Small wineries and contract bottlers buy their empty bottles on wrapped pallets, and two people lift them onto the line by hand. It is slow, tiring work, and bottles get broken. We are a start-up selling filling lines to these firms. We need a semi-automatic bottle layer depalletiser: one operator cuts the film, and the machine then takes whole layers off the pallet and sends the bottles to the line upright in single file. Our first units must be working before the next bottling season, with about 15 a year after that.

Pallets arrive by hand truck from the front, and that side must stay open. The operator watches every move and must be able to stop it at once. A gripped layer must not fall if air or power fails. Each site adds its own fence or light curtain, which the controls must accept. Halls are indoors, damp, and between 5 and 35 °C.

This is a middle-priced machine. The maker is a small fabrication and machine shop. Its press brake folds at most 1.25 m at a time, and at this volume there is no money for moulds or dies.

| Need | Target or limit |
|---|---|
| Pallet | 1000 × 1200 mm, 145 mm high; load up to 2000 mm high |
| Bottles | glass, 75 mm across, 292 mm tall, 29 mm neck; nested layers of up to 233 |
| Payload | 120 kg |
| Lifting / sideways speed | 250 / 350 mm/s |
| Output | at least 3,500 bottles an hour |
| Hand-over height to the line | 960 mm, within 5 mm |
| Floor space, without fence | 4.3 × 3.5 m |
| Height | 3.5 m |
| Mass, empty | 1,500 kg |
| Supply | 400 V three-phase, 2.9 kW; air at 6 bar |

The designer's answer:

**What has to be lifted, and from where**

A layer of 233 bottles at about half a kilo each is 117 kg, so the 120 kg payload is one full layer. Six layers and the pallet come to about 730 kg. That rules out the usual sweep-off machine, which raises the whole load to table height and pushes the top layer across: it would lift six times what I need. I leave the pallet on the floor and lift one layer.

The bottle mouths lie at 437 mm in the lowest layer and at up to 2000 mm at the top. The gripper also has to pass above a full load, and its lowest parts will hang nearly 90 mm below the mouths, so I need about 1.7 m of stroke.

**Holding 233 necks**

One gripper per bottle means 233 grippers and their hoses. Nested rows of 75 mm bottles lie 75 × cos 30° = 65 mm apart, which leaves 65 − 29 = 36 mm between the necks of neighbouring rows. A rubber bladder 30 mm wide drops into that gap and, when inflated, has 3 mm to swell on each side. Sixteen bladders hold fifteen rows.

Each bladder narrows to a nose of 7 mm radius, so it still finds its gap when necks stand 11 mm aside. At 1 bar I estimate 90 N on a 5 N bottle, still to be tested. Each sleeve is fabric-reinforced EPDM hose, cut to length and closed at each end by a PVC plug and an aluminium cap, so no rubber mould is needed. Slotted aluminium racks let me set each bladder to its row.

The outermost bladders have necks on one side only. They push outwards with about 7 kN (0.1 N/mm² on some 1,380 × 50 mm), so polyethylene strips on the side rails back them, and steel fingers on the head's carriers hold the rails.

The head hangs on four loose pins and can rise 40 mm. It settles on the mouths through three polyethylene strips. A sensor at each corner stops the lift as soon as one corner lands, and the bladders fill only when all four have landed.

**Keeping the front open**

A bridge over pallet and table would put legs where the truck comes in. A jointed robot would have to carry the 124 kg head as well as the layer, which is a size of robot that doesn't suit a middle price. I choose an upright frame behind the pallet, a mast that travels along it, and an arm reaching forwards.

The price is an overhang. The floor beams are 2 m long, and their front levelling screws stand 1010 mm ahead of the frame's front face. The layer's centre is at 995 mm, so it stays just inside the feet, and the foot plates are anchored as well.

The arm is a 114 × 152 × 4.8 mm tube. Head and layer put 244 kg × 9.81 × 0.79 m = 1.9 kN m on its root; over a section modulus of 104 cm³ that is 18 N/mm². I chose the tube for stiffness.

**Two straight axes**

Both axes run on size 25 profile rails, 2460 mm long. I give the lift 1980 mm of stroke, which leaves some room above the load. With 424 mm over its two blocks that makes 2404 mm, so one rail length serves both axes. The travel rails lie 1148 mm apart in height. Head and layer then load each travel block with 2.39 kN × 0.97 m / 1.148 m / 2, or about 1 kN.

Welded tube isn't flat enough for rails. Each rail lies on a bar that is welded on and milled afterwards.

For the lift, roller chain would need oil beside open bottles, and a 2 m screw is dear. I use two toothed belts, 32 mm wide, joined by a cross shaft. Carriage and arm (82 kg), head and payload weigh 326 kg, or 3.2 kN. On a pulley radius of 47.7 mm that is 153 N m, against 210 N m at the drive's rating and 230 N m for the size 75 worm box. The 1.5 kW motor reaches 250 mm/s at 54 Hz.

For travel, a rack and pinion keeps the ends of the frame free of pulleys. The moving mass is about 550 kg, so 0.5 m/s² takes 275 N plus friction. The 0.55 kW motor gives 1,150 N and 350 mm/s. Both motors have spring brakes.

**From a block of bottles to a file**

The table's belt is a hinged mat of 12.7 mm pitch, because it can turn down over a nose of only 9.5 mm radius. That leaves 31 mm to the outfeed chain. Two folded plates, end to end, fill the gap, and a 75 mm bottle spans it. A layer and the mat at friction 0.3 take 19 N m, and sliding round the nose multiplies that by e^(0.3π) = 2.6, to about 49 N m; the drive gives 100.

The table releases one row at a time to a slow chain at 7 m/min. Guides lead the bottles over to a second chain at 14 m/min, which draws them apart. A row of 1.2 m takes 10.3 s to pass the sensor that holds the table back. With a second's pause and a second's feed, 15.5 bottles leave every 12.3 s, or about 4,500 an hour.

**Making fifteen a year**

Structural parts are S235 tube and laser-cut plate, welded and painted. The conveyors are folded 304 sheet, because the hall is damp. Flanges longer than 1.25 m are folded in two or three lengths with reliefs between them. The polyethylene under the mat, under the chains and on the head is fixed at one screw and slides 5 mm each way at the others. On the side rails' strips the end screws are drawn only hand-tight and held by threadlocker, so that the plastic can slide. Rails, gearmotors, belts, chains, sprockets, feet and the cabinet are bought.

**Air, cables and control**

Two energy chains carry cables and air to the mast and on to the arm. A regulator drops 6 bar to 1 bar at most. The grip valve stays where it was last switched and has a check valve, so the bladders stay full when air or power fails. The gantry moves only while the operator holds an enabling switch. Four emergency stops act on all drives, and spare safety terminals wait for the site's fence.

**Putting it together**

The left and middle floor beams and both ties go down first. The welded portal is set on them and the right floor beam is pushed up to it; then all is plumbed, bolted and dowelled. Rails and rack follow, then the mast, which comes as one built unit, then carriage, arm and head. Table and outfeed are built aside and then joined, and the cabinet follows. For service, a bladder comes off with three nuts and one hose.

**Check against the brief**

- Pallet and load height: met. The mouth line reaches from 430 to 2410 mm. The lowest layer leaves only 7 mm in hand, and the corner sensors need about 2 mm of that to see the head land. A thinner pallet, or a frame levelled up by more than 5 mm, needs packing under the pallet.
- Layer and payload: the drives have the force; the grip is to be tested.
- Speeds: 250 and 350 mm/s by gearing; to be tested under load.
- Output: about 4,000 an hour if the table stands for 20 s per layer; to be tested.
- Hand-over: 958.5 mm, within 955 to 965, met.
- Floor space: 3.85 × 3.09 m of 4.3 × 3.5 m, met. Height: 3.14 m of 3.5 m, met.
- Mass: the pieces add up to about 1,300 kg; to be weighed.
- Power: to be tested. The motors' shaft ratings total 2.79 kW, so all of them at full load would draw more than 2.9 kW. Lifting a full layer takes only 3.2 kN × 0.25 m/s = 0.8 kW at the belts. The draw of all drives that run together, with their losses, has still to be added up; if it passes 2.9 kW, the controls must keep some of them apart.
- Temperature: to be tested. The slots in the polyethylene allow for 25 K each way, which is enough if the plastic is fitted between 10 and 30 °C. The head's strips have them at every screw but the middle one: there 25 K moves the plastic by up to 0.51 m × 25 K × 0.15 mm/(m K) = 1.9 mm, and a round hole would give way by only 0.3 mm.
- Damp: not shown. The profile rails are bare steel, so a coating or a greasing plan has to be settled.
- Open front: met; nothing crosses the floor ahead of the pallet.
- Stopping and the site's fence: provided for; to be tested.
- Grip on failure: provided for; to be tested with each supply cut.
- Cost, and first units by next season: not costed or scheduled; parts and shop hours must be priced, and delivery times asked for.

Some weak spots remain. Both belts hang on one worm box with no separate catch, so nobody may stand under the head. Before release the carriage needs a catch of its own, which holds it to the mast if the drive gives way. That need is missed: what trips the catch, what it grips on the mast, and how it stops 326 kg within a short drop have still to be worked out, and the model doesn't have it. A missing row lets its neighbouring bladder swell freely and puts some 50 N m on a stud. If its nut works loose, the thread alone has to bear that, and in aluminium it would bear only 94 mm³ × 240 N/mm² = 23 N m. The studs are therefore steel of class 8.8, whose thread bears 94 mm³ × 640 N/mm² = 60 N m; they add some 11 kg, which the lift can spare. The relief valve opens only at 1.2 bar, where the 50 becomes 60 as well and leaves nothing in hand. The studs therefore still need a thicker thread, and that load must be measured. The last bottle of a file may wait on the exit plate until the next one pushes it. That stays open: the exit needs a driven transfer, or a line conveyor that runs in beside the chain, which the buyer has still to be asked about.

design.py (build123d, millimetres) builds the pieces and their assembly, and ends with product, the parts list, where each made piece names the folder of its shop programs. Part 1 of 6:

FILE: design.py
"""Bottle layer depalletiser.

A twin-column mast travels along an upright frame. Its arm lifts a head of sixteen inflatable bladders, which takes a
layer of bottles off a pallet and sets it on a belt table; an outfeed conveyor leads the bottles away in single file.
x runs along the frame from the left upright, y to the back from the frame's front face, z up from the floor.
"""

import math
from collections import defaultdict, namedtuple

from build123d import *


X, Y, Z = Vector(1, 0, 0), Vector(0, 1, 0), Vector(0, 0, 1)
BOTH = (-1, 1)
CUT = Mode.SUBTRACT
STANDING = (Align.CENTER, Align.CENTER, Align.MIN)

# Stock sheet and plate, with the inside radius that each is folded to
COVER_T, SHEET_T = 1.52, 3.04
PLATE_5, PLATE_6, PLATE_10, PLATE_13, PLATE_19 = 4.76, 6.35, 9.53, 12.7, 19.05
BEND_R = {COVER_T: 1.6, SHEET_T: 4, PLATE_5: 6}
CLEAR = {4: 4.5, 5: 5.5, 6: 6.6, 8: 9, 10: 11, 12: 13.5}  # ISO 273, medium
SETTING_HOLE, CLINCH_HOLE = {5: 6.5, 6: 8, 8: 11}, 6.4  # room to set a piece on its screws; seat of a self-clinching nut M5
ANGLE_LEG, ANGLE_T = 44.45, 7.938
SHAFT_D, KEY_W, KEYWAY_DEPTH, HUB_KEYWAY = 25.4, 6.35, 3.6, 15.6  # ANSI B17.1 square key in a one-inch shaft
KEY_SEAT = SHAFT_D / 2 - KEYWAY_DEPTH
BEARING_BOLTS, BEARING_HOLE, BEARING_FLANGE, INSERT_D, INSERT_SCREW_Z = 99, 11.5, 13, 34, 32  # ISO 3228 oval flange unit 205, for M10
HUB_D, HUB_LENGTH, WASHER_T, LARGE_WASHER_T, WALL_PLATE_T = 44, 14, 1.6, 2.5, 3
G18, G18_PITCH, G12, G12_PITCH = 9.728, 0.907, 20.955, 1.814  # ISO 228 G1/8 and G1/2

# Size 25 profile rail and ball block, ISO 12090
RAIL_W, RAIL_H, RAIL_LENGTH, RAIL_PITCH, RAIL_SEAT = 23, 22, 2460, 60, 13
BLOCK_W, BLOCK_H, BLOCK_LENGTH, BLOCK_HOLES = 48, 40, 84, 35
RAIL_HOLES = [RAIL_PITCH * (k + 0.5) - RAIL_LENGTH / 2 for k in range(RAIL_LENGTH // RAIL_PITCH)]
PAD_W, PAD_STOCK, PAD_T, PAD_MARGIN = 31.75, 9.525, 6.5, 2  # the welded bar under a rail, before and after milling

# Frame
TUBE_W, TUBE_H, TUBE_INNER_R = 107.95, 152.4, 4
LIGHT_WALL, TUBE_WALL, UPRIGHT_WALL, BEAM_WALL = 3, 4, 5, 5
FRAME_SPAN, MIDDLE_BEAM_X = 3056, 1628
FLOOR_BEAM_LENGTH, FLOOR_BEAM_Y, FLOOR_TIE_Y = 2000, -140, -175
FLOOR_Z, FLOOR_TOP = PLATE_13 + TUBE_H / 2, PLATE_13 + TUBE_H
FOOT_W, FOOT_LENGTH, LEVELLER_X, ANCHOR_YS = 170, 260, 86, (-80, 80)
TONGUE_HOLES = [(40, -26), (40, 26)]
LOWER_RAIL_Z, UPPER_RAIL_Z, TRAVEL_RAIL_X = 1018, 2166, 1580
FRAME_TOP = UPPER_RAIL_Z + TUBE_H / 2
BEAM_LENGTH, BEAM_Y = FRAME_SPAN - TUBE_W, 5
BEAM_MIDDLE, BEAM_BACK, TRAVEL_RAIL_Y = BEAM_Y + TUBE_W / 2, BEAM_Y + TUBE_W, BEAM_Y - PAD_T
GUSSET_HALF, GUSSET_BOTTOM, GUSSET_KNEE, GUSSET_TOP = 445, 40, 245, 1070
FRAME_BOLT_ZS, DOWEL_D, DOWEL_HOLE, DOWEL_LENGTH = (345, 585), 10, 9.98, 20
FRAME_BOLTS = [(side * 36, z) for side in BOTH for z in FRAME_BOLT_ZS]
SPACER_D, SPACER_WALL, CRUSH_HOLE, CRUSH_LENGTH = 19.05, 3, 19.5, 105
BUFFER_X, BUFFER_SPAN, BUFFER_H, BUFFER_REACH, BUFFER_EAR, BUFFER_BASE = 265, 150, 73.025, 52, 19, 16
BUFFER_HOLES = [(x, side * 17) for x in (-40, 40) for side in BOTH]
STOP_X, STOP_LENGTH, STOP_W, STOP_H, BUMPER_SIZE = 2820, 54, 50.8, 60.325, 40
STOP_HOLES = [(x, side * 17) for x in (12, 42) for side in BOTH]
EARTH_XS, TABLE_EARTH_Z, LUG_T, LUG_REACH = (200, 2900), 905, 1, 20
SENSOR_XS, SENSOR_DROP = (412, 1015, 1995, 2773), 28  # overtravel, table, pallet, overtravel
SENSOR_HOLES, SENSOR_SETBACK, SENSOR_GAP = [(28, -10), (28, 10)], -10, 2
TRAVEL_RANGE, LIFT_RANGE, FLOAT = (-1495, 230), (-930, 1050), 40

# Rack and pinion
MODULE, PINION_TEETH, RACK_TEETH, RACK_W, RACK_H = 3, 34, 240, 20, 45
RACK_PITCH_Z, RACK_SCREW_DROP = 1108, 33
RACK_HOLES = [250 * k for k in range(-4, 5)]
PINION_R = MODULE * PINION_TEETH / 2
PINION_Z = RACK_PITCH_Z + PINION_R

# Mast; its x is counted from the middle between the columns
MAST_X, COLUMN_X, COLUMN_W, COLUMN_WALL, COLUMN_BOTTOM, COLUMN_TOP = 2225, 270, 101.6, 6.35, 335, 3020
RACK_X = MAST_X - 82 * math.pi * MODULE
COLUMN_IN, COLUMN_OUT = COLUMN_X - COLUMN_W / 2, COLUMN_X + COLUMN_W / 2
SADDLE_IN, SADDLE_OUT, SADDLE_H, SADDLE_T, TRAVEL_BLOCK_X = 84, 320, 140, 17.5, 160
COLUMN_BACK = TRAVEL_RAIL_Y - BLOCK_H - SADDLE_T
COLUMN_Y = COLUMN_BACK - COLUMN_W / 2
TIE_W, TIE_H, TIE_Y = 31.75, 63.5, -84
TIE_ZS = (430, PINION_Z, 2265, 2940)
LIFT_RAIL_Y, LIFT_RAIL_Z = -135, 1675
LIFT_STOP_W, LIFT_STOP_LENGTH, LIFT_BUMPER_OUT = 38.1, 66, 51
LIFT_STOP_REACH = RAIL_LENGTH / 2 - 12 + BUMPER_SIZE  # the blocks have 20 of rail left when the bumpers are met
SWITCH_Y, SWITCH_ZS = -99, (602, 2748)  # each opens 3.5 past the lift's range, 4 before the bumpers are met
SWITCH_PIVOT, SWITCH_LEVER, SWITCH_SWING = (0, 27, 0), 38, 49
PULLEY_TEETH, BELT_PITCH, PULLEY_D, BELT_W, BELT_T, BELT_Y = 30, 10, 93.65, 32, 2.5, -174  # AT10
LIFT_SHAFT_Y, LIFT_SHAFT_Z, LIFT_SHAFT_LENGTH = BELT_Y + PULLEY_D / 2, 277, 746
LIFT_SHAFT_D, LIFT_HUB_D, JOURNAL_D, JOURNAL_LENGTH, JOURNAL_TAPER = 31.75, 50, SHAFT_D - 0.02, 54, 10
IDLER_Z, IDLER_W, IDLER_FLANGE_D, IDLER_FLANGE_W, IDLER_RIB_D, IDLER_RIB_W = 3078, 44, 100, 4, 37, 20
BALL_BORE, BALL_OUTSIDE, BALL_W = 20, 42, 12  # bearing 6004
IDLER_SEAT, AXLE_SEAT, AXLE_END_D, AXLE_SHOULDER_D = 41.99, 20.01, 19.8, 24  # M7 and k5
FORK_W = COLUMN_W + 2 * PLATE_6
AXLE_LENGTH, JACK_X, JACK_LENGTH, TAKE_UP = FORK_W - 1, 46, 80, 7
CAP_TOP, CAP_DEPTH, CAP_H, CAP_Y, CAP_SCREWS = 3135, 130, 110, -119, [(-20, 1), (-20, 22)]
LEAD_IN, END_THREAD = 0.5, 20
SHORT_KEY, LONG_KEY = 32, 76

# Worm gearmotors with an output flange; reach is from the flange's face to the worm's axis
Gearmotor = namedtuple("Gearmotor", "size reach ratio flange_d motor_d motor_length variator brake bore hollow_d", defaults=(SHAFT_D, 40))
TRAVEL_GEARMOTOR = Gearmotor(50, 80, 20, 156, 156, 175, 0, True)
LIFT_GEARMOTOR = Gearmotor(75, 100, 30, 200, 176, 225, 0, True, LIFT_SHAFT_D, 45)
TABLE_GEARMOTOR = Gearmotor(63, 100, 80, 190, 150, 165, 160, False)
OUTFEED_GEARMOTOR = Gearmotor(50, 80, 40, 138, 138, 160, 0, False)
GEAR_FLANGE, GEAR_BOLTS, HOLLOW_SHAFT, SHAFT_COLLAR = 142, 106, {50: 100, 63: 120, 75: 120}, 8
TRAVEL_FLANGE_Y = TIE_Y + TIE_W / 2 + PLATE_10
PINION_SHAFT_Y = TRAVEL_FLANGE_Y + TRAVEL_GEARMOTOR.reach - HOLLOW_SHAFT[50] / 2
PINION_LENGTH, PINION_COLLAR_D, PINION_SHAFT_D = 42, 34, 25.38
PINION_SHAFT_LENGTH = BEAM_BACK + RACK_W - PINION_SHAFT_Y

# Energy chains: width, bend radius, and the two straight runs
Chain = namedtuple("Chain", "width radius first second")
TRAVEL_CHAIN, LIFT_CHAIN = Chain(80, 70, 1480, 1000), Chain(50, 100, 640, 720)
CHAIN_H, CHAIN_PITCH, CHAIN_END_T, CHAIN_END_HOLES = 26, 40, 4, (-15, 15)
TRAVEL_BEND = Vector(1517, 54, FRAME_TOP + CHAIN_END_T + CHAIN_H / 2 + TRAVEL_CHAIN.radius)
CHAIN_SPACER_T, CHAIN_SPACER_W = 19.05, 38.1
CHAIN_SEAT_X = COLUMN_OUT + CHAIN_SPACER_T
LIFT_BEND = Vector(CHAIN_SEAT_X + CHAIN_END_T + CHAIN_H / 2 + LIFT_CHAIN.radius, -105, 860)
CHAIN_FIXED_X, CHAIN_MOVING_X = (TRAVEL_BEND.X + run - CHAIN_PITCH / 2 for run in TRAVEL_CHAIN[2:])
CHAIN_FIXED_Z, CHAIN_MOVING_Z = (LIFT_BEND.Z + run - CHAIN_PITCH / 2 for run in LIFT_CHAIN[2:])
SHELF_Z, SHELF_HOLES = FRAME_TOP + 2 * TRAVEL_CHAIN.radius, [(-14, -45), (14, -45)]
OUTRIGGER_X = 2 * LIFT_BEND.X - CHAIN_SEAT_X

# Carriage and arm; heights on the carriage are counted from its middle
CARRIAGE_Z, CARRIAGE_H, CARRIAGE_WAIST, EAR_IN, EAR_OUT, WING_X, WING_H = 1615, 424, 330, 150, 240, 325, 214
CARRIAGE_BACK = BELT_Y - BELT_T
CARRIAGE_FRONT = CARRIAGE_BACK - PLATE_13
LIFT_BLOCK_Z = (CARRIAGE_H - BLOCK_LENGTH) / 2
CHEEK_T, CHEEK_W, CHEEK_LENGTH, BLOCK_GROOVE, BLOCK_GROOVE_W = 15.875, 69.85, CARRIAGE_H + 4, 3, BLOCK_W + 0.1
CHEEK_X, CHEEK_RAIL_Y = COLUMN_IN - PAD_T - BLOCK_H + BLOCK_GROOVE - CHEEK_T / 2, LIFT_RAIL_Y - CARRIAGE_BACK
STRIKER_W, STRIKER_HOLES = 42, [(0, CHEEK_RAIL_Y + side * 13) for side in BOTH]
CHEEK_SCREW_ZS = [78 * (k - 2.5) for k in range(6)]
CLAMP_HOLES = [(side * 24, z) for side in BOTH for z in (-70, 0, 70)]
ARM_BOLTS = [(side * 102, z) for side in BOTH for z in (-126, -42, 42, 126)]
CAM_W, CAM_T, CAM_LENGTH, CAM_RAMP, CAM_HOLES = 57, 20, 160, 20, (-45, 45)
ARM_W, ARM_H, ARM_WALL, ARM_BOTTOM, ARM_END = 114.3, 152.4, 4.76, 1530, -1272
ARM_ROOT, ARM_Z = CARRIAGE_FRONT - PLATE_13, ARM_BOTTOM + ARM_H / 2
RIB_YS, RIB_TIP, RIB_TIP_H = (-738, -1112, -1258), 395, 18
RIB_HOLES = [(131, 63, 86), (220, 45, 50), (290, 30, 28)]  # x, height, diameter
HANGER_PLATE_W, HANGER_PLATE_YS, PIN_OFFSET = 170, (-665, -1185), -15
REGULATOR_Y, VALVE_Y, AIR_UNIT_Z, AIR_UNIT_HOLES, AIR_INLET_Z = -480, -575, 1630, (-32, 32), 1000
JUNCTION_PORTS = [(side * 12, y, 38) for y in (-24, 0, 24) for side in BOTH]

# Head
ROW_PITCH, BLADDERS, HEAD_Y, HEAD_LENGTH, HEAD_Z = 65, 16, -995, 1380, 1400  # nested rows of 75 bottles lie 75 x cos 30 apart
BLADDER_XS = [ROW_PITCH * (k - (BLADDERS - 1) / 2) for k in range(BLADDERS)]
STRIP_XS, PIN_X = (-6 * ROW_PITCH, 0, 6 * ROW_PITCH), 5 * ROW_PITCH
PROFILE_W, PROFILE_H, PROFILE_X = 45, 90, 568  # slot 10 profile
PROFILE_IN, LOWER_SLOT = PROFILE_X - PROFILE_W / 2, 0.75 * PROFILE_H
CARRIER_YS, CARRIER_W, CARRIER_H, FINGER_T, FINGER_DROP = (-590, -1100, -1400), 38.1, 57.15, 15.875, 82
CARRIER_LENGTH, CARRIER_TOP = 2 * (PROFILE_IN - FINGER_T), HEAD_Z + CARRIER_H
BEARER_W, BEARER_H = 22.225, 31.75
PIN_YS = [y + PIN_OFFSET for y in HANGER_PLATE_YS]
PIN_D, BUSH_BORE, BUSH_D, BUSH_H, BUSH_SEAT, BUSH_PRESS = 15.875, 17, 40, 50, 25, 0.08
BUSH_RELIEF_D, BUSH_RELIEF = 25, 46
PIN_LENGTH = ARM_BOTTOM + BUSH_H - HEAD_Z - BEARER_H
BUSH_SPIGOT, CIRCLIP_GROOVE_D, CIRCLIP_GROOVE_W, CIRCLIP_T = 12, 23.9, 1.3, 1.2  # DIN 471
FLAG_REACH, FLOAT_STOP_WALL = 36, 1.2
STUD_OFFSET, STUD_AF, STUD_D, STUD_HOLE, STUD_THREAD, STUD_RUNOUT, STUD_SHIFT = 33, 22.225, 12, 12.5, 28, 3, 7
STUD_YS = [y + STUD_OFFSET for y in CARRIER_YS]
SLEEVE_W, SLEEVE_H, SLEEVE_WALL, SLEEVE_R, SLEEVE_FLANK, SLEEVE_NOSE_R, SLEEVE_TOP = 30, 88, 3, 4, 20, 7, 1364
PLUG_T, END_CAP_WALL, END_CAP_LEAD_IN, END_CAP_SCREW_Z = 20, 4, 1.5, -20
CORE_W, CORE_H, CORE_LENGTH, SQUEEZE = 22.225, 15.875, HEAD_LENGTH - 2 * PLUG_T - 4, 0.2 * SLEEVE_WALL
CLAMP_TOP = SLEEVE_TOP - SQUEEZE + SHEET_T
STUD_LENGTH = CARRIER_TOP - CLAMP_TOP
STRIP_W, STRIP_H, STRIP_LENGTH, STRIP_RECESS, RECESS_D = 25, 40, 1330, 20, 13
RACK_SLEEVE_D, RACK_SLEEVE_WALL, RACK_SLEEVE_HOLE = 9.525, 1.5, 9.8
RAIL_LUG_LENGTH, RAIL_LUG_H = 44, 19.05
BACKING_T, BACKING_H, BACKING_DROP, BACKING_RECESS, BACKING_HOLES = 40, 70, 42, 22, (-500, 0, 500)
NOTCH_W, NOTCH_DEPTH, NOTCH_YS = 44, 25, sorted({side * (y - HEAD_Y) for y in CARRIER_YS for side in BOTH})
MANIFOLD_Y, MANIFOLD_W, MANIFOLD_WALL, MANIFOLD_PLUG_W, STEM_Y = -1490, 44.45, 6.35, 31.4, -1300
MANIFOLD_LENGTH, MANIFOLD_BORE = 2 * PROFILE_X + PROFILE_W, MANIFOLD_W - 2 * MANIFOLD_WALL
HOSE_D, HOSE_SEAT, HOSE_TOP, FITTING_THREAD = 8, 8, 1566, 14
FEED_D, FEED_BORE, FEED_THREAD, FEED_X, FEED_Z = 16, 11, 9, 2 * ROW_PITCH, 1570  # hose 16 x 2.5 from the valve to the manifold

# Conveyors
BELT_TOP, SIDE_BOTTOM, SIDE_FLANGE, BRAKE_LENGTH = 960, 745, 45, 1250
MAT_W, MAT_T, MAT_PITCH, MAT_SPROCKET_D, MAT_SPROCKET_TEETH, TOOTH_W, TOOTH_H = 1400, 8.7, 12.7, 89, 24, 8, 3
WEAR_YS, WEAR_W, WEAR_T, WEAR_START, WEAR_END, RUNNER_H = [200 * k for k in range(-3, 4)], 30, 10, -154, 1270, 22
# Long polyethylene is fast at one screw and slides in slots at the others; 5 each way is enough for 25 K
SLIDE_D, SLIDE_FLANGE_D, SLIDE_FLANGE_T, SLIDE_H, SLIDE_SEAT, SLIDE_SLOT, SLIDE_RECESS, GROWTH = 9, 14, 1.2, 5, 3.5, 9.5, 15, 5
BAR_W, BAR_H, BAR_TOP, BAR_SCREWS = 19.05, 44.45, BELT_TOP - MAT_T - WEAR_T - COVER_T, 25
BAR_Z = BAR_TOP - BAR_H / 2
BAR_SCREW_ZS = [BAR_Z + side * BAR_SCREWS / 2 for side in BOTH]
TABLE_START, TABLE_END, TABLE_Y, TABLE_W = -240, 1416, -1000, 1500
TABLE_INSIDE = TABLE_W - 2 * SHEET_T
ROLLER_D, TAIL_ROLLER_D, TAIL_TAKE_UP = 50, 80, 12
SPROCKET_YS, SPROCKET_W, TABLE_KEY = [180 * (k - 3.5) for k in range(8)], 30, 600
STEADY_Y, STEADY_T, STEADY_PLAY = 35, 20, 0.6
TABLE_DRIVE = (165, 815)
TABLE_TAIL = (1331, BELT_TOP - MAT_T - TAIL_ROLLER_D / 2)
NOSE_X, NOSE_R, NOSE_W = -215, 9.5, 63.5  # where the mat turns down, the radius that it turns on, and the tube
NOSE = (NOSE_X - NOSE_R + NOSE_W / 2, BELT_TOP - MAT_T - NOSE_W / 2)
RETURN_XS, RETURN_Z = (588, 920, 1252), 825
SNUB_XS = [TABLE_DRIVE[0] + side * 95 for side in BOTH]
TABLE_BRACKET_XS = (-10, 415, 785, 1210)
TABLE_BAR_XS = (-99, *TABLE_BRACKET_XS[1:])
LEG_D, LEG_WALL, LEG_BOTTOM, LEG_INSET, LEG_HEAD_T, LEG_HEAD_HOLES, BRACE_Z = 41.275, 2, 95, 28, 12, (-44, 44), 385
LEG_SCREW_Z, BRACE_SCREW_Y = -80, 65
LEG_XS = {-1: (76, 1300), 1: (110, 1300)}
CLEAT_Z, CLEAT_LENGTH, CLEAT_HOLES, CLEAT_REACH = 780, 54, (-14, 14), 27
COVER_TAB, COVER_SCREW, COVER_GAP, BEVEL, BEVEL_ANGLE = 36, 24, 2, 40, 30
TAIL_COVER_ZS, END_COVER_ZS = (770, 825, 880, 935), (800, 915)
OUTFEED_LEFT, OUTFEED_START, OUTFEED_END, OUTFEED_FLANGE = -540, -1897, 1100, 35
OUTFEED_W = TABLE_START - OUTFEED_LEFT
OUTFEED_X, OUTFEED_INSIDE = OUTFEED_LEFT + OUTFEED_W / 2, OUTFEED_W - 2 * SHEET_T
CHAIN_TOP, SLAT_T, SLAT_PITCH, HINGE_W, HINGE_T = BELT_TOP - 1, 4, 38.1, 42, 9  # ISO 4348 slat chain
SLAT_SPROCKET_D, SLAT_SPROCKET_TEETH, OUTFEED_KEY = 124, 21, 130
OUTFEED_TAIL_Y, OUTFEED_SHAFT_Z, OUTFEED_BEARING_TILT = -1775, CHAIN_TOP - SLAT_T - HINGE_T - SLAT_SPROCKET_D / 2, 50
# A belt AT10-500 on 15 and 30 teeth drives the inner chain at half the outer one's speed
STEP_BELT_X, STEP_BELT_W, STEP_CENTRES, STEP_PULLEY_W, SMALL_PULLEY_D, SMALL_PULLEY_TEETH = -456, 16, 135.4, 26, 45.9, 15
Lane = namedtuple("Lane", "x width drive_y")
FAST_LANE = Lane(-390.5, 82.5, 1020)
SLOW_LANE = Lane(-296.5, 101.6, FAST_LANE.drive_y - STEP_CENTRES)
LANES, LANES_X = (FAST_LANE, SLOW_LANE), (FAST_LANE.x + SLOW_LANE.x) / 2
COLLAR_D, COLLAR_W, IDLER_PLAY = 40, 12, 0.3
BED_LEFT, BED_RIGHT, BED_T, BED_PLAY, BED_SETBACK, BED_CORNER_R = -470, -249, 16, 1.5, 36, 8
BED_RUNNER_W, BED_Z = 170, BAR_TOP + COVER_T
BED_START, BED_END = OUTFEED_TAIL_Y + BED_SETBACK, FAST_LANE.drive_y - BED_SETBACK
DEAD_PLATE_LENGTH, DEAD_PLATE_Y, DEAD_PLATE_HOLES, PLATE_LEG, PLATE_SCREW_Z = 735, -968, (-330, 0, 330), 18.5, 946.5
EXIT_TOP, EXIT_SCREW_YS, EXIT_BAR_Y = CHAIN_TOP - 0.5, (985, 1075), OUTFEED_END - BAR_H / 2
LEFT_BRACKET_YS, RIGHT_BRACKET_YS, BOX_PIN_YS = (-1600, -980, -360), (-170, 190, 490, 810), (300, 940)
STAND_X, STAND_YS, STAND_TURNS, STAND_BAR_Z = -432, (-1520, -470, 590), (-9, 95, -30), 780
TRIPOD_R, TRIPOD_HUB, TRIPOD_SCREWS = 238, (105, 215), [(0, 0, 142), (0, 0, 184)]
SHOE_YS, SHOE_D, SHOE_Z = sorted([*STAND_YS, -1000, 60]), 40, 826  # one over each stand bar
RETURN_SAG, DRIVE_SAG = 30, 52  # of chains with 158 and 151 links
BOX_Y, BOX_Z, BOX_LENGTH, BOX_H, BOX_DEPTH, BOX_SCREWS, BOX_SCREW_X = 540, 966, 1130, 328, 160, (-480, 0, 480), 24
BOX_GROMMET, VENT_XS, VENT_Z, VENTS, VENT_W, VENT_LENGTH = (-190, 90), (20, 420), 65, 10, 6, 80

# Side guides
ROD_D, GUIDE_Z, ROD_SPACING, GUIDE_PIN_D, GUIDE_BEND_R = 9.525, 1028, 68, 12.7, 30
GUIDE_START, GUIDE_END, GUIDE_HALF, LEFT_GUIDE_X = 1475, 1090, 700, -470
FUNNEL_X, FUNNEL_CORNER, FUNNEL_START, FUNNEL_ANGLE = -240, 75, 100, 9
FILE_LEFT, FILE_RIGHT = (FAST_LANE.x + side * 45 for side in BOTH)
BRACKET_REACH, BRACKET_TOP, BRACKET_SEAT, PIN_SEAT, SHORT_PIN, LONG_PIN = 44, 30, 12, 6, 110, 180
HEAD_STUD, KNOB_SCREW, TALL_KNOB_SCREW, PIN_TOP = 24, 20, 80, GUIDE_Z - BELT_TOP + GUIDE_PIN_D / 2
POST_W, POST_REACH = 38, TABLE_W / 2 - GUIDE_HALF

# Control cabinet
CABINET_W, CABINET_H, CABINET_DEPTH, CABINET_RIM, CABINET_X, CABINET_Z = 400, 600, 210, 15, 2905, 1430
CABINET_RAIL_T, CABINET_RAIL_W, CABINET_RAIL_ZS, CABINET_SCREW_XS = 9.525, 38.1, (-170, 170), (-160, 160)
CABINET_Y = TUBE_H + CABINET_RAIL_T
PANEL_SCREWS, PANEL_POST = [(i * 165, j * 262) for i in BOTH for j in BOTH], 12
LID_SCREWS = [(side * (CABINET_W - CABINET_RIM) / 2, y) for side in BOTH for y in (-270, 0, 270)]
LID_LIP, LID_THREAD, LID_BOSS_D, GASKET_T, LID_GAP = 16, 14, 9, 3, 2.4
DIN_RAIL_ZS, DIN_RAIL_LENGTH, DIN_RAIL_X, DIN_RAIL_HOLES = (190, 0, -190), 330, -12, (-150, 150)  # EN 60715, 35 x 7.5
ENTRY_X, ENTRY_Y, ENTRY_W, ENTRY_DEPTH = 95, 60, 150, 38
FIELD_CABLES = {"sensor 1": 4, "sensor 2": 4, "sensor 3": 4, "sensor 4": 4, "outfeed motor": 9, "throat eye": 4, "row eye": 4, "outfeed stop": 6,
                "earth": 4, "table motor": 9, "pendant": 8, "table stop": 6,
                "lift encoder": 5, "lift motor": 10, "head": 7, "travel encoder": 5, "travel motor": 10, "limit switches": 5}  # with their diameters
ENTRY_HOLES = {name: (16 * (k // 2 - 4), 16 * (k % 2 - 0.5)) for k, name in enumerate(FIELD_CABLES)}
FAN_AT, OUTLET_AT, FAN_D, FAN_H, FAN_FLANGE, FAN_SCREWS = (-95, 112), (0, 190), 116, 38, 4, 105
FILTER_W, FILTER_H = 136, 18
CABINET_EARTH, LID_EARTH = (100, 130), (-150, -220)
BUTTON_Y, BUTTON_ZS = 110, {"Stop button": 170, "Start button": 90, "Reset button": 30, "Isolator": -50, "Mains inlet": -160}  # IEC 60947-5-1 holes

# Controls at the work places, each with its (y, z)
TABLE_STOP_AT, OUTFEED_STOP_AT, STATION_W, STATION_DEPTH, STATION_HOLES = (-1590, 895), (10, 885), 68, 53, (-42, 42)
PENDANT_AT, PENDANT_LENGTH, PENDANT_W, PENDANT_DEPTH, HOLDER_HOLES = (-1500, 800), 250, 72, 50, (-135, 135)

# Pallet (ISO 6780) and bottles
PALLET_W, PALLET_LENGTH, PALLET_H, FILM_T = 1000, 1200, 145, 1
PALLET_GUIDE_T, PALLET_GUIDE_H, PALLET_GUIDE_LENGTH, PALLET_GUIDE_Z, PALLET_PLAY = 9.525, 63.5, 615, 108, 4
FLARE, FLARE_ANGLE, FLARE_R, STAY_W, STAY_T, STAY_YS, PALLET_STOP_X = 100, 15, 20, 50.8, 19.05, (-900, -480), 450
PALLET_GUIDE_X, PALLET_BACK = PALLET_W / 2 + FILM_T + PALLET_PLAY + PALLET_GUIDE_T / 2, HEAD_Y + PALLET_LENGTH / 2 + FILM_T
BOTTLE_D, BOTTLE_H, NECK_D, BOTTLE_PITCH, LAYER_SHEET = 74.8, 292, 29, 75, 1
MOUTHS = HEAD_Z - STRIP_H
PICK, SET_DOWN, CARRY = PALLET_H + 2 * BOTTLE_H - MOUTHS, BELT_TOP + BOTTLE_H - MOUTHS, 1440


# ---------------------------------------------------------------- features that many pieces share

def square(pitch, centre=(0, 0)):
    """The four corners of a square hole pattern."""
    return [(centre[0] + i * pitch / 2, centre[1] + j * pitch / 2) for i in BOTH for j in BOTH]


def bearing_holes(centre, tilt=0):
    """The two bolts of a flange bearing."""
    reach = Vector(BEARING_BOLTS / 2, 0).rotate(Axis.Z, -tilt)
    return [(centre[0] + side * reach.X, centre[1] + side * reach.Y) for side in BOTH]


def block(x0, x1, y0, y1, z0, z1, mode=Mode.ADD):
    with Locations(((x0 + x1) / 2, (y0 + y1) / 2, (z0 + z1) / 2)):
        Box(abs(x1 - x0), abs(y1 - y0), abs(z1 - z0), mode=mode)


def rounds(d, points, way, length, mode=Mode.ADD):
    """A cylinder from each point."""
    with Locations(*[Plane(point, z_dir=way) for point in points]):
        Cylinder(d / 2, length, align=STANDING, mode=mode)


def holes(d, points, way, depth):
    rounds(d, points, way, depth, CUT)


PITCH = {4: 0.7, 5: 0.8, 6: 1, 8: 1.25, 10: 1.5, 12: 1.75, 16: 2}
TAP_DRILL = {4: 3.3, 5: 4.2, 6: 5, 8: 6.8, 10: 8.5, 12: 10.2, 16: 14}


def blind_threads(d, points, way, depth):
    """Tapped blind holes, drilled three pitches deeper than the thread."""
    core, drilled = TAP_DRILL[d], depth + 3 * PITCH[d]
    holes(d, points, way, depth)
    holes(core, points, way, drilled)
    with Locations(*[Plane(Vector(point) + way * drilled, z_dir=way) for point in points]):
        Cone(core / 2, 0, 0.3 * core, align=STANDING, mode=CUT)


def countersunk(d, points, way, depth):
    """Holes for ISO 10642 screws."""
    with Locations(*[Plane(point, z_dir=-way) for point in points]):
        CounterSinkHole(CLEAR[d] / 2, 1.12 * d, depth, 90)


def pierce(d, points):
    """Round holes in a sketch."""
    with Locations(*points):
        Circle(d / 2, mode=CUT)


def field(x0, x1, y0, y1, mode=Mode.ADD):
    """A rectangle in a sketch."""
    with Locations(((x0 + x1) / 2, (y0 + y1) / 2)):
        Rectangle(abs(x1 - x0), abs(y1 - y0), mode=mode)


def symmetric(half):
    """The corners of an outline from those of its right half."""
    return [*half, *[(-x, y) for x, y in reversed(half)]]


def box_tube(plane, width, height, wall, length, inner_r=TUBE_INNER_R):
    with BuildSketch(plane) as section:
        RectangleRounded(width, height, inner_r + wall)
        RectangleRounded(width - 2 * wall, height - 2 * wall, inner_r, mode=CUT)
    extrude(section.sketch, length)


def make_round_tube(d, wall, length):
    with BuildPart() as tube:
        with BuildSketch():
            Circle(d / 2)
            Circle(d / 2 - wall, mode=CUT)
        extrude(amount=length)
    return tube.part


def angle_bar(leg, length):
    """An angle with its heel on the z axis and its legs along +x and +y."""
    block(0, leg, 0, ANGLE_T, -length / 2, length / 2)
    block(0, ANGLE_T, 0, leg, -length / 2, length / 2)


def turned(profile, mode=Mode.ADD):
    """A body of revolution about z from (radius, z) corners."""
    with BuildSketch(Plane.XZ) as section:
        Polygon(*profile, align=None)
    revolve(section.sketch, Axis.Z, mode=mode)


def setback(t):
    """How far the flat ends short of a folded flange's outer face."""
    return BEND_R[t] + t


def flange(middle, out, up, length, t, height, ears=0, angle=90):
    """A fold at a flat's edge. middle lies on the flat's outer face; ears widen the leg to close a corner."""
    plane, outer = Plane(middle, x_dir=out, z_dir=out.cross(up)), setback(t)
    bend_end = Pos(0, outer) * Rot(Z=angle - 90)
    with BuildSketch(plane) as bend:
        with Locations((0, outer)):
            Circle(outer)
            Circle(BEND_R[t], mode=CUT)
        field(0, outer, 0, outer, Mode.INTERSECT)
        with Locations(bend_end):
            field(0, 2 * outer, 0, outer, CUT)
    extrude(bend.sketch, length / 2, both=True)
    with BuildSketch(plane) as leg:
        with Locations(bend_end):
            field(BEND_R[t], outer, 0, height - outer)
    extrude(leg.sketch, length / 2 + ears, both=True)


def long_flange(middle, out, up, length, t, height):
    """A flange in lengths that the press brake takes, with a relief between them."""
    along, count, relief = out.cross(up), math.ceil(length / BRAKE_LENGTH), math.ceil(t)
    step = (length + relief) / count
    for k in range(count):
        flange(Vector(middle) + along * step * (k - (count - 1) / 2), out, up, step - relief, t, height)
    for k in range(1, count):
        with BuildSketch(Plane(Vector(middle) + along * step * (k - count / 2), x_dir=out, z_dir=up)) as notch:
            SlotCenterToCenter(2, relief)
        extrude(notch.sketch, t, mode=CUT)


def tray(length, width, depth, t):
    """A box folded from one sheet, with its floor's outer face on z = 0."""
    a, b = length / 2 - setback(t), width / 2 - setback(t)
    block(-a, a, -b, b, 0, t)
    holes(2 * t, [(i * a, j * b, 0) for i in BOTH for j in BOTH], Z, t)  # corner reliefs
    for side in BOTH:
        flange((0, side * b, 0), Y * side, Z, 2 * (a - t), t, depth, ears=setback(t) - 0.2)
        flange((side * a, 0, 0), X * side, Z, 2 * (b - t), t, depth, ears=setback(t) - 0.2)


def wrapped(wheels, grow):
    """The area inside a belt round (x, y, radius) wheels, anticlockwise; a negative radius presses from outside."""
    runs = []
    for (ax, ay, ar), (bx, by, br) in zip(wheels, wheels[1:] + wheels[:1]):
        turn = math.atan2(by - ay, bx - ax) + math.asin((ar - br) / math.hypot(bx - ax, by - ay))
        out = Vector(math.sin(turn), -math.cos(turn))
        runs.append((Vector(ax, ay) + out * (ar + grow), Vector(bx, by) + out * (br + grow)))
    with BuildSketch() as area:
        with BuildLine():
            for (start, end), (following, _) in zip(runs, runs[1:] + runs[:1]):
                Line(start, end)
                TangentArc(end, following, tangent=end - start)
        make_face()
    return area.sketch


def band(plane, wheels, inner, outer, width, mode=Mode.ADD):
    with BuildSketch(plane) as section:
        add(wrapped(wheels, outer))
        add(wrapped(wheels, inner), mode=CUT)
    extrude(section.sketch, width / 2, both=True, mode=mode)


def clear_of_links(radius, pitch, depth):
    """How far from a wheel's axis a plate begins, depth under the belt's top, to clear the corners of the turning links by 1.2."""
    return math.sqrt((math.hypot(radius, pitch / 2) + 1.2) ** 2 - (radius - depth) ** 2)


def slide_seats(points, fast, rotation, t):
    """Seats for slide bushes in polyethylene that lies on z = 0: round where it is fast, and slots at the other points."""
    for width, floor in ((SLIDE_SLOT, 0), (SLIDE_RECESS, SLIDE_SEAT)):
        holes(width, [(*fast, floor)], Z, t)
        with BuildSketch(Plane.XY.offset(floor)) as slots:
            with Locations(*[point for point in points if point != fast]):
                SlotCenterToCenter(2 * GROWTH, width, rotation=rotation)
        extrude(slots.sketch, t, mode=CUT)


def keyed_bore(z0, z1, d=SHAFT_D):
    """A hub's bore along z, with its keyway toward +x."""
    holes(d, [(0, 0, z0)], Z, z1 - z0)
    block(0, HUB_KEYWAY + (d - SHAFT_D) / 2, -KEY_W / 2, KEY_W / 2, z0, z1, CUT)


def keyways(seats, d=SHAFT_D):
    """Keyseats (middle, length) on the +x side of a shaft along z."""
    with BuildSketch(Plane.YZ.offset(d / 2 - KEYWAY_DEPTH)) as slots:
        for middle, length in seats:
            with Locations((0, middle)):
                SlotOverall(length, KEY_W, rotation=90)
    extrude(slots.sketch, KEY_W, mode=CUT)


# ---------------------------------------------------------------- frame

def make_floor_beam():
    length = FLOOR_BEAM_LENGTH - 2 * SHEET_T
    with BuildPart() as beam:
        box_tube(Plane.XZ.offset(-length / 2), TUBE_W, TUBE_H, TUBE_WALL, length)
        holes(7, [(0, 0, -TUBE_H / 2)], Z, TUBE_WALL)  # welding vent
    return beam.part


def make_tube_cap():
    with BuildPart() as cap:
        with BuildSketch():
            RectangleRounded(TUBE_W, TUBE_H, TUBE_INNER_R + TUBE_WALL)
        extrude(amount=SHEET_T)
    return cap.part


def make_foot_plate():
    with BuildPart() as plate:
        with BuildSketch():
            with Locations(((FOOT_W - TUBE_W) / 2, 0)):
                RectangleRounded(FOOT_W, FOOT_LENGTH, 4)
            pierce(12, [(LEVELLER_X, 0)])
            pierce(CLEAR[12], [(LEVELLER_X, y) for y in ANCHOR_YS])  # for the floor anchors
        extrude(amount=PLATE_13)
    return plate.part


def make_floor_tie(span):
    half = (span - TUBE_W) / 2
    with BuildPart() as tie:
        box_tube(Plane.YZ.offset(-half), TUBE_W, TUBE_H, LIGHT_WALL, 2 * half)
        holes(CLEAR[10], [(side * (half - x), y, TUBE_H / 2) for side in BOTH for x, y in TONGUE_HOLES], -Z, LIGHT_WALL)
    return tie.part


def make_table_tie():
    return make_floor_tie(MIDDLE_BEAM_X)


def make_pallet_tie():
    return make_floor_tie(FRAME_SPAN - MIDDLE_BEAM_X)


def make_tie_tongue():
    """Welded to a floor beam; a floor tie slips over it and is screwed down."""
    with BuildPart() as tongue:
        block(0, 60, -44, 44, -PLATE_13, 0)
        holes(10, [(x, y, 0) for x, y in TONGUE_HOLES], -Z, PLATE_13)
    return tongue.part


def make_gusset():
    with BuildPart() as gusset:
        with BuildSketch(Plane.YZ):
            Polygon(*symmetric([(GUSSET_HALF, GUSSET_BOTTOM), (GUSSET_HALF, GUSSET_KNEE), (TUBE_H / 2, GUSSET_TOP)]), align=None)
            fillet(vertices(), 5)
            pierce(50, [(side * 163, 702) for side in BOTH])
            pierce(90, [(side * 240, 255) for side in BOTH])
            pierce(CLEAR[12], FRAME_BOLTS)
            pierce(DOWEL_HOLE, [(0, z) for z in FRAME_BOLT_ZS])
        extrude(amount=PLATE_5 / 2, both=True)
    return gusset.part


def upright_tube(side):
    """An upright whose wall on that side is bolted and dowelled to a gusset."""
    box_tube(Plane.XY.offset(FLOOR_TOP), TUBE_W, TUBE_H, UPRIGHT_WALL, FRAME_TOP - FLOOR_TOP)
    holes(CLEAR[12], [(0, y, z) for y, z in FRAME_BOLTS], X * side, TUBE_W)
    holes(DOWEL_HOLE, [(0, 0, z) for z in FRAME_BOLT_ZS], X * side, TUBE_W)
    holes(CRUSH_HOLE, [(0, y, z) for y, z in FRAME_BOLTS], X * -side, TUBE_W)


def make_left_upright():
    with BuildPart() as upright:
        upright_tube(-1)
    return upright.part


def make_crush_tube():
    """Passes through an upright's inner wall and presses the outer one against the gusset."""
    return make_round_tube(SPACER_D, SPACER_WALL, CRUSH_LENGTH)


def make_right_upright():
    with BuildPart() as upright:
        upright_tube(1)
        holes(5, [(x, TUBE_H / 2, AIR_INLET_Z) for x in AIR_UNIT_HOLES], -Y, UPRIGHT_WALL)
    return upright.part


def make_cabinet_rail():
    with BuildPart() as rail:
        Box(CABINET_W - 30, CABINET_RAIL_W, CABINET_RAIL_T, align=STANDING)
        holes(8, [(x, 0, 0) for x in CABINET_SCREW_XS], Z, CABINET_RAIL_T)
    return rail.part


def rail_beam():
    """A beam between the uprights, tapped through its pad for a travel rail."""
    box_tube(Plane((TUBE_W / 2, BEAM_MIDDLE, 0), Y, X), TUBE_W, TUBE_H, BEAM_WALL, BEAM_LENGTH)
    holes(6, [(TRAVEL_RAIL_X + x, BEAM_Y, 0) for x in RAIL_HOLES], Y, BEAM_WALL)


def make_top_beam():
    with BuildPart() as beam:
        rail_beam()
        holes(6, [(BUFFER_X + x, BEAM_Y, z) for x, z in BUFFER_HOLES] + [(STOP_X + x, BEAM_Y, z) for x, z in STOP_HOLES], Y, BEAM_WALL)
        holes(5, [(CHAIN_FIXED_X, TRAVEL_BEND.Y + y, TUBE_H / 2) for y in CHAIN_END_HOLES], -Z, BEAM_WALL)
    return beam.part


def make_lower_beam():
    with BuildPart() as beam:
        rail_beam()
        holes(6, [(x, BEAM_MIDDLE, -TUBE_H / 2) for x in EARTH_XS], Z, BEAM_WALL)
        holes(6, [(RACK_X + x, BEAM_BACK, RACK_PITCH_Z - RACK_SCREW_DROP - LOWER_RAIL_Z) for x in RACK_HOLES], -Y, BEAM_WALL)
        holes(5, [(at + x, SENSOR_SETBACK + y, -TUBE_H / 2) for at in SENSOR_XS for y, x in SENSOR_HOLES], Z, BEAM_WALL)
    return beam.part


def make_rail_pad(shoulder):
    """A bar that is welded on a tube and then milled: a rail's seat is z = 0, and the shoulder that lines it up is on the -y side."""
    edge = RAIL_W / 2 + PAD_MARGIN
    with BuildPart() as pad:
        block(-RAIL_LENGTH / 2, RAIL_LENGTH / 2, edge - PAD_W, edge, -PAD_T, PAD_STOCK - PAD_T)
        block(-RAIL_LENGTH / 2, RAIL_LENGTH / 2, -RAIL_W / 2 if shoulder else edge - PAD_W, edge, 0, PAD_STOCK, CUT)
        holes(6, [(x, 0, 0) for x in RAIL_HOLES], -Z, PAD_T)
    return pad.part


def make_top_pad():
    return make_rail_pad(shoulder=True)


def make_lower_pad():
    """Its rail is set parallel to the top one by running the mast along before the screws are tightened."""
    return make_rail_pad(shoulder=False)


def make_lift_pad():
    return make_rail_pad(shoulder=True)


PALLET_GUIDE = [Vector(), Y * -PALLET_GUIDE_LENGTH, Y * -PALLET_GUIDE_LENGTH + (Y * -FLARE).rotate(Axis.Z, FLARE_ANGLE)]


def make_pallet_guide():
    """Its flare takes a pallet that is up to 30 off, and brings it within 4 of the head's middle."""
    with BuildPart() as guide:
        with BuildLine() as path:
            FilletPolyline(*PALLET_GUIDE, radius=FLARE_R)
        with BuildSketch(Plane.XZ):
            Rectangle(PALLET_GUIDE_T, PALLET_GUIDE_H)
        sweep(path=path.line)
    return guide.part


def make_stay(length):
    with BuildPart() as stay:
        Box(STAY_W, STAY_T, length, align=STANDING)
    return stay.part


STAY_START = PALLET_GUIDE_X + PALLET_GUIDE_T / 2


def make_short_stay():
    return make_stay(MAST_X - MIDDLE_BEAM_X - TUBE_W / 2 - STAY_START)


def make_long_stay():
    return make_stay(FRAME_SPAN - MAST_X - TUBE_W / 2 - STAY_START)


def make_pallet_stop():
    """Two of them meet the pallet's back corners and square it."""
    return make_stay(FLOOR_TIE_Y - TUBE_W / 2 - PALLET_BACK)


def make_buffer_bracket():
    half = BUFFER_SPAN / 2
    with BuildPart() as bracket:
        Box(BUFFER_SPAN, STOP_W, BUFFER_H, align=STANDING)
        block(BUFFER_EAR - half, half - BUFFER_EAR, -STOP_W / 2, STOP_W / 2, BUFFER_BASE, BUFFER_H, CUT)
        holes(CLEAR[6], BUFFER_HOLES, Z, BUFFER_BASE)
        holes(25, [(half, 0, BUFFER_REACH)], -X, BUFFER_EAR)  # M25 x 1.5
        holes(23, [(-half, 0, BUFFER_REACH)], X, BUFFER_EAR)
    return bracket.part


def make_travel_stop():
    """Stands on z = 0 and carries a bumper on its face x = 0."""
    with BuildPart() as stop:
        block(0, STOP_LENGTH, -STOP_W / 2, STOP_W / 2, 0, STOP_H)
        holes(CLEAR[6], STOP_HOLES, Z, STOP_H)
        blind_threads(8, [(0, 0, BUFFER_REACH)], X, 12)
    return stop.part


def make_lift_stop():
    """Welded to a column at z = 0; it holds a bumper clear of the rail, in line with the carriage's cheek."""
    with BuildPart() as stop:
        block(0, LIFT_STOP_W, -LIFT_STOP_W / 2, LIFT_STOP_W / 2, 0, LIFT_STOP_LENGTH)
        blind_threads(8, [(0, 0, LIFT_BUMPER_OUT)], X, 12)
    return stop.part


def make_sensor_bracket():
    with BuildPart() as bracket:
        angle_bar(ANGLE_LEG, 38)
        holes(CLEAR[5], [(x, 0, z) for x, z in SENSOR_HOLES], Y, ANGLE_T)
        holes(12, [(0, SENSOR_DROP, 0)], X, ANGLE_T)  # M12 x 1
    return bracket.part


# ---------------------------------------------------------------- mast

def column(side):
    """A column about the z axis, tapped through the pad on its inner face for a lift rail."""
    box_tube(Plane.XY.offset(COLUMN_BOTTOM), COLUMN_W, COLUMN_W, COLUMN_WALL, COLUMN_TOP - COLUMN_BOTTOM)
    holes(6, [(-side * COLUMN_W / 2, LIFT_RAIL_Y - COLUMN_Y, LIFT_RAIL_Z + z) for z in RAIL_HOLES], X * side, COLUMN_WALL)


def make_left_column():
    with BuildPart() as left:
        column(-1)
        holes(4, [(-COLUMN_W / 2, SWITCH_Y - COLUMN_Y + side * 10, z) for z in SWITCH_ZS for side in BOTH], X, COLUMN_WALL)  # EN 50047
    return left.part


def make_right_column():
    with BuildPart() as right:
        column(1)
        holes(6, [(CHAIN_MOVING_X - MAST_X - COLUMN_X + x, COLUMN_W / 2, SHELF_Z + z) for x, z in SHELF_HOLES], -Y, COLUMN_WALL)
    return right.part


def make_mast_tie():
    with BuildPart() as tie:
        box_tube(Plane.YZ.offset(-COLUMN_IN), TIE_W, TIE_H, LIGHT_WALL, 2 * COLUMN_IN)
        holes(7, [(140, 0, -TIE_H / 2)], Z, LIGHT_WALL)  # welding vent
    return tie.part


def make_saddle(t=SADDLE_T):
    """Welded to a column's back at y = 0; all four are then faced in one set-up."""
    with BuildPart() as saddle:
        with BuildSketch(Plane.XZ):
            field(SADDLE_IN - TRAVEL_BLOCK_X, SADDLE_OUT - TRAVEL_BLOCK_X, -SADDLE_H / 2, SADDLE_H / 2)
            fillet(vertices(), 4)
            pierce(CLEAR[6], square(BLOCK_HOLES))
        extrude(amount=-t)
    return saddle.part

def make_chain_spacer():
    """Holds the lift's energy chain off the column, so that it rolls down clear of the cables, the bearing and its cheek."""
    with BuildPart() as spacer:
        Box(CHAIN_SPACER_W, LIFT_CHAIN.width + 6, CHAIN_SPACER_T, align=STANDING)
        holes(5, [(0, y, 0) for y in CHAIN_END_HOLES], Z, CHAIN_SPACER_T)
    return spacer.part


def make_bearing_cheek():
    """Carries a bearing of the lift shaft, which comes in from below."""
    with BuildPart() as cheek:
        with BuildSketch(Plane.YZ):
            Polygon((-68, -40), (68, -40), (68, 60), (55, 170), (-20, 170), (-68, 40), align=None)
            fillet(vertices(), 8)
            with Locations((0, -40)):
                SlotCenterToCenter(80, 30, rotation=90, mode=CUT)
            pierce(10, bearing_holes((0, 0)))
        extrude(amount=PLATE_13 / 2, both=True)
    return cheek.part


def make_torque_plate():
    """Hangs from the lowest tie and carries the lift gearmotor."""
    tie_y, tie_z = TIE_Y - LIFT_SHAFT_Y, TIE_ZS[0] - LIFT_SHAFT_Z
    with BuildPart() as plate:
        with BuildSketch(Plane.YZ):
            Polygon((-72, -72), (84, -72), (84, tie_z + 22), (-20, tie_z + 22), (-72, 72), align=None)
            fillet(vertices(), 8)
            field(tie_y - TIE_W / 2 - 0.2, tie_y + TIE_W / 2 + 0.2, tie_z - TIE_H / 2, tie_z + TIE_H, CUT)
            with Locations((0, -50)):
                SlotCenterToCenter(100, 36, rotation=90, mode=CUT)
            pierce(CLEAR[10], square(GEAR_BOLTS))
        extrude(amount=-PLATE_10)
    return plate.part


def make_travel_plate():
    with BuildPart() as plate:
        with BuildSketch(Plane.XZ):
            RectangleRounded(GEAR_FLANGE + 4, GEAR_FLANGE + 4, 8)
            pierce(CLEAR[10], square(GEAR_BOLTS))
        extrude(amount=PLATE_10)
    return plate.part


def make_idler_cheek():
    """A fork at a column's top, which guides the idler axle as its jack screws tension the belt."""
    slot, middle = AXLE_END_D + 0.6, COLUMN_Y - LIFT_SHAFT_Y
    with BuildPart() as cheek:
        with BuildSketch(Plane.YZ):
            field(middle - 48, middle + 48, -56, 32)
            field(middle - 30, middle + 48, -82, 0)
            fillet(vertices(), 4)
            with Locations((0, 20 - TAKE_UP)):
                SlotCenterToCenter(40, slot, rotation=90, mode=CUT)
            pierce(6, CAP_SCREWS)
        extrude(amount=PLATE_6 / 2, both=True)
    return cheek.part


def make_column_cap():
    width = FORK_W + 2 * COVER_T
    with BuildPart() as cap:
        tray(width, CAP_DEPTH, CAP_H, COVER_T)
        holes(CLEAR[6], [(-width / 2, LIFT_SHAFT_Y + y - CAP_Y, CAP_TOP - IDLER_Z - z) for y, z in CAP_SCREWS], X, width)
    return cap.part


def make_idler():
    half, rib = IDLER_W / 2, IDLER_RIB_W / 2
    upper = [(PULLEY_D / 2, half - IDLER_FLANGE_W), (IDLER_FLANGE_D / 2, half - IDLER_FLANGE_W), (IDLER_FLANGE_D / 2, half - LEAD_IN),
             (IDLER_FLANGE_D / 2 - LEAD_IN, half), (IDLER_SEAT / 2 + LEAD_IN, half), (IDLER_SEAT / 2, half - LEAD_IN),
             (IDLER_SEAT / 2, rib), (IDLER_RIB_D / 2, rib)]
    with BuildPart() as idler:
        turned(upper + [(r, -z) for r, z in reversed(upper)])
    return idler.part


def make_idler_axle():
    half, seat, shoulder = AXLE_LENGTH / 2, IDLER_W / 2, IDLER_RIB_W / 2
    upper = [(AXLE_SHOULDER_D / 2, shoulder), (AXLE_SEAT / 2, shoulder), (AXLE_SEAT / 2, seat), (AXLE_END_D / 2, seat + 1),
             (AXLE_END_D / 2, half - LEAD_IN), (AXLE_END_D / 2 - LEAD_IN, half), (0, half)]
    with BuildPart() as axle:
        turned(upper + [(r, -z) for r, z in reversed(upper)])
        holes(8, [(AXLE_END_D / 2, 0, side * JACK_X) for side in BOTH], -X, AXLE_END_D)
    return axle.part


def make_keyed_shaft(start, end, seats):
    with BuildPart() as shaft:
        rounds(SHAFT_D, [(0, 0, start)], Z, end - start)
        chamfer(edges().filter_by(GeomType.CIRCLE), LEAD_IN)
        keyways(seats)
    return shaft.part


LIFT_SEATS = [(-COLUMN_X, SHORT_KEY), (0, LONG_KEY), (COLUMN_X, SHORT_KEY)]
PINION_SEATS = [(HOLLOW_SHAFT[50] / 2, LONG_KEY), (PINION_SHAFT_LENGTH - PINION_LENGTH / 2, SHORT_KEY)]


def make_lift_shaft():
    """The belts bend it at the keyseats with every turn; outside the pulleys it tapers to the journals."""
    half = LIFT_SHAFT_LENGTH / 2
    upper = [(LIFT_SHAFT_D / 2, half - JOURNAL_LENGTH - JOURNAL_TAPER), (JOURNAL_D / 2, half - JOURNAL_LENGTH),
             (JOURNAL_D / 2, half - LEAD_IN), (JOURNAL_D / 2 - LEAD_IN, half), (0, half)]
    with BuildPart() as shaft:
        turned(upper + [(r, -z) for r, z in reversed(upper)])
        keyways(LIFT_SEATS, LIFT_SHAFT_D)
    return shaft.part


def make_pinion_shaft():
    with BuildPart() as shaft:
        Cylinder(PINION_SHAFT_D / 2, PINION_SHAFT_LENGTH, align=STANDING)
        chamfer(edges().filter_by(GeomType.CIRCLE), LEAD_IN)
        rounds(PINION_COLLAR_D, [(0, 0, HOLLOW_SHAFT[50])], Z, PINION_SHAFT_LENGTH - PINION_LENGTH - HOLLOW_SHAFT[50])
        keyways(PINION_SEATS)
        blind_threads(8, [(0, 0, 0)], Z, END_THREAD)
        blind_threads(8, [(0, 0, PINION_SHAFT_LENGTH)], -Z, END_THREAD)
    return shaft.part


def make_end_washer():
    with BuildPart() as washer:
        with BuildSketch():
            Circle(18)
            Circle(CLEAR[8] / 2, mode=CUT)
        extrude(amount=PLATE_5)
    return washer.part


def make_chain_shelf():
    """Reaches from the right column over the top beam and draws the energy chain."""
    width, reach = 56, TRAVEL_BEND.Y - COLUMN_BACK
    with BuildPart() as shelf:
        block(-width / 2, width / 2, setback(PLATE_5), reach + 44, -PLATE_5, 0)
        flange((0, setback(PLATE_5), 0), -Y, -Z, width, PLATE_5, 60)
        holes(CLEAR[6], [(x, 0, z) for x, z in SHELF_HOLES], Y, PLATE_5)
        holes(5, [(0, reach + y, 0) for y in CHAIN_END_HOLES], -Z, PLATE_5)
    return shelf.part


# ---------------------------------------------------------------- carriage and arm

def make_carriage_plate():
    quarter = [(WING_X, WING_H / 2), (EAR_OUT, WING_H / 2), (EAR_OUT, CARRIAGE_H / 2), (EAR_IN, CARRIAGE_H / 2), (EAR_IN, CARRIAGE_WAIST / 2)]
    with BuildPart() as plate:
        with BuildSketch(Plane.XZ):
            Polygon(*symmetric([(x, -z) for x, z in reversed(quarter)] + quarter), align=None)
            fillet(vertices(), 8)
            pierce(CLEAR[6], [(side * COLUMN_X + x, z) for side in BOTH for x, z in CLAMP_HOLES])
            pierce(SETTING_HOLE[6], [(side * CHEEK_X, z) for side in BOTH for z in CHEEK_SCREW_ZS])
            pierce(12, ARM_BOLTS)
        extrude(amount=PLATE_13)
        blind_threads(6, [(-WING_X, -PLATE_13 / 2, z) for z in CAM_HOLES], X, 14)
    return plate.part


def make_carriage_cheek():
    """The arm's moment puts 3.5 kN across each ball block; the block is set against the flank of the groove that takes it."""
    with BuildPart() as cheek:
        block(-CHEEK_T / 2, CHEEK_T / 2, 0, CHEEK_W, -CHEEK_LENGTH / 2, CHEEK_LENGTH / 2)
        with Locations((CHEEK_T / 2, CHEEK_RAIL_Y, 0)):
            Box(2 * BLOCK_GROOVE, BLOCK_GROOVE_W, CHEEK_LENGTH, mode=CUT)
        holes(CLEAR[6], [(-CHEEK_T / 2, y, z) for up in BOTH for y, z in square(BLOCK_HOLES, (CHEEK_RAIL_Y, up * LIFT_BLOCK_Z))], X, CHEEK_T)
        blind_threads(6, [(0, 0, z) for z in CHEEK_SCREW_ZS], Y, 14)
        for up in BOTH:
            blind_threads(5, [(x, y, up * CHEEK_LENGTH / 2) for x, y in STRIKER_HOLES], Z * -up, 12)
    return cheek.part


def make_striker():
    """Caps a cheek's end and meets the bumper, 2 clear of the ball block."""
    with BuildPart() as striker:
        with BuildSketch():
            with Locations((0, CHEEK_W / 2)):
                RectangleRounded(STRIKER_W, CHEEK_W, 4)
        extrude(amount=PLATE_6)
        countersunk(5, [(x, y, PLATE_6) for x, y in STRIKER_HOLES], -Z, PLATE_6)
    return striker.part
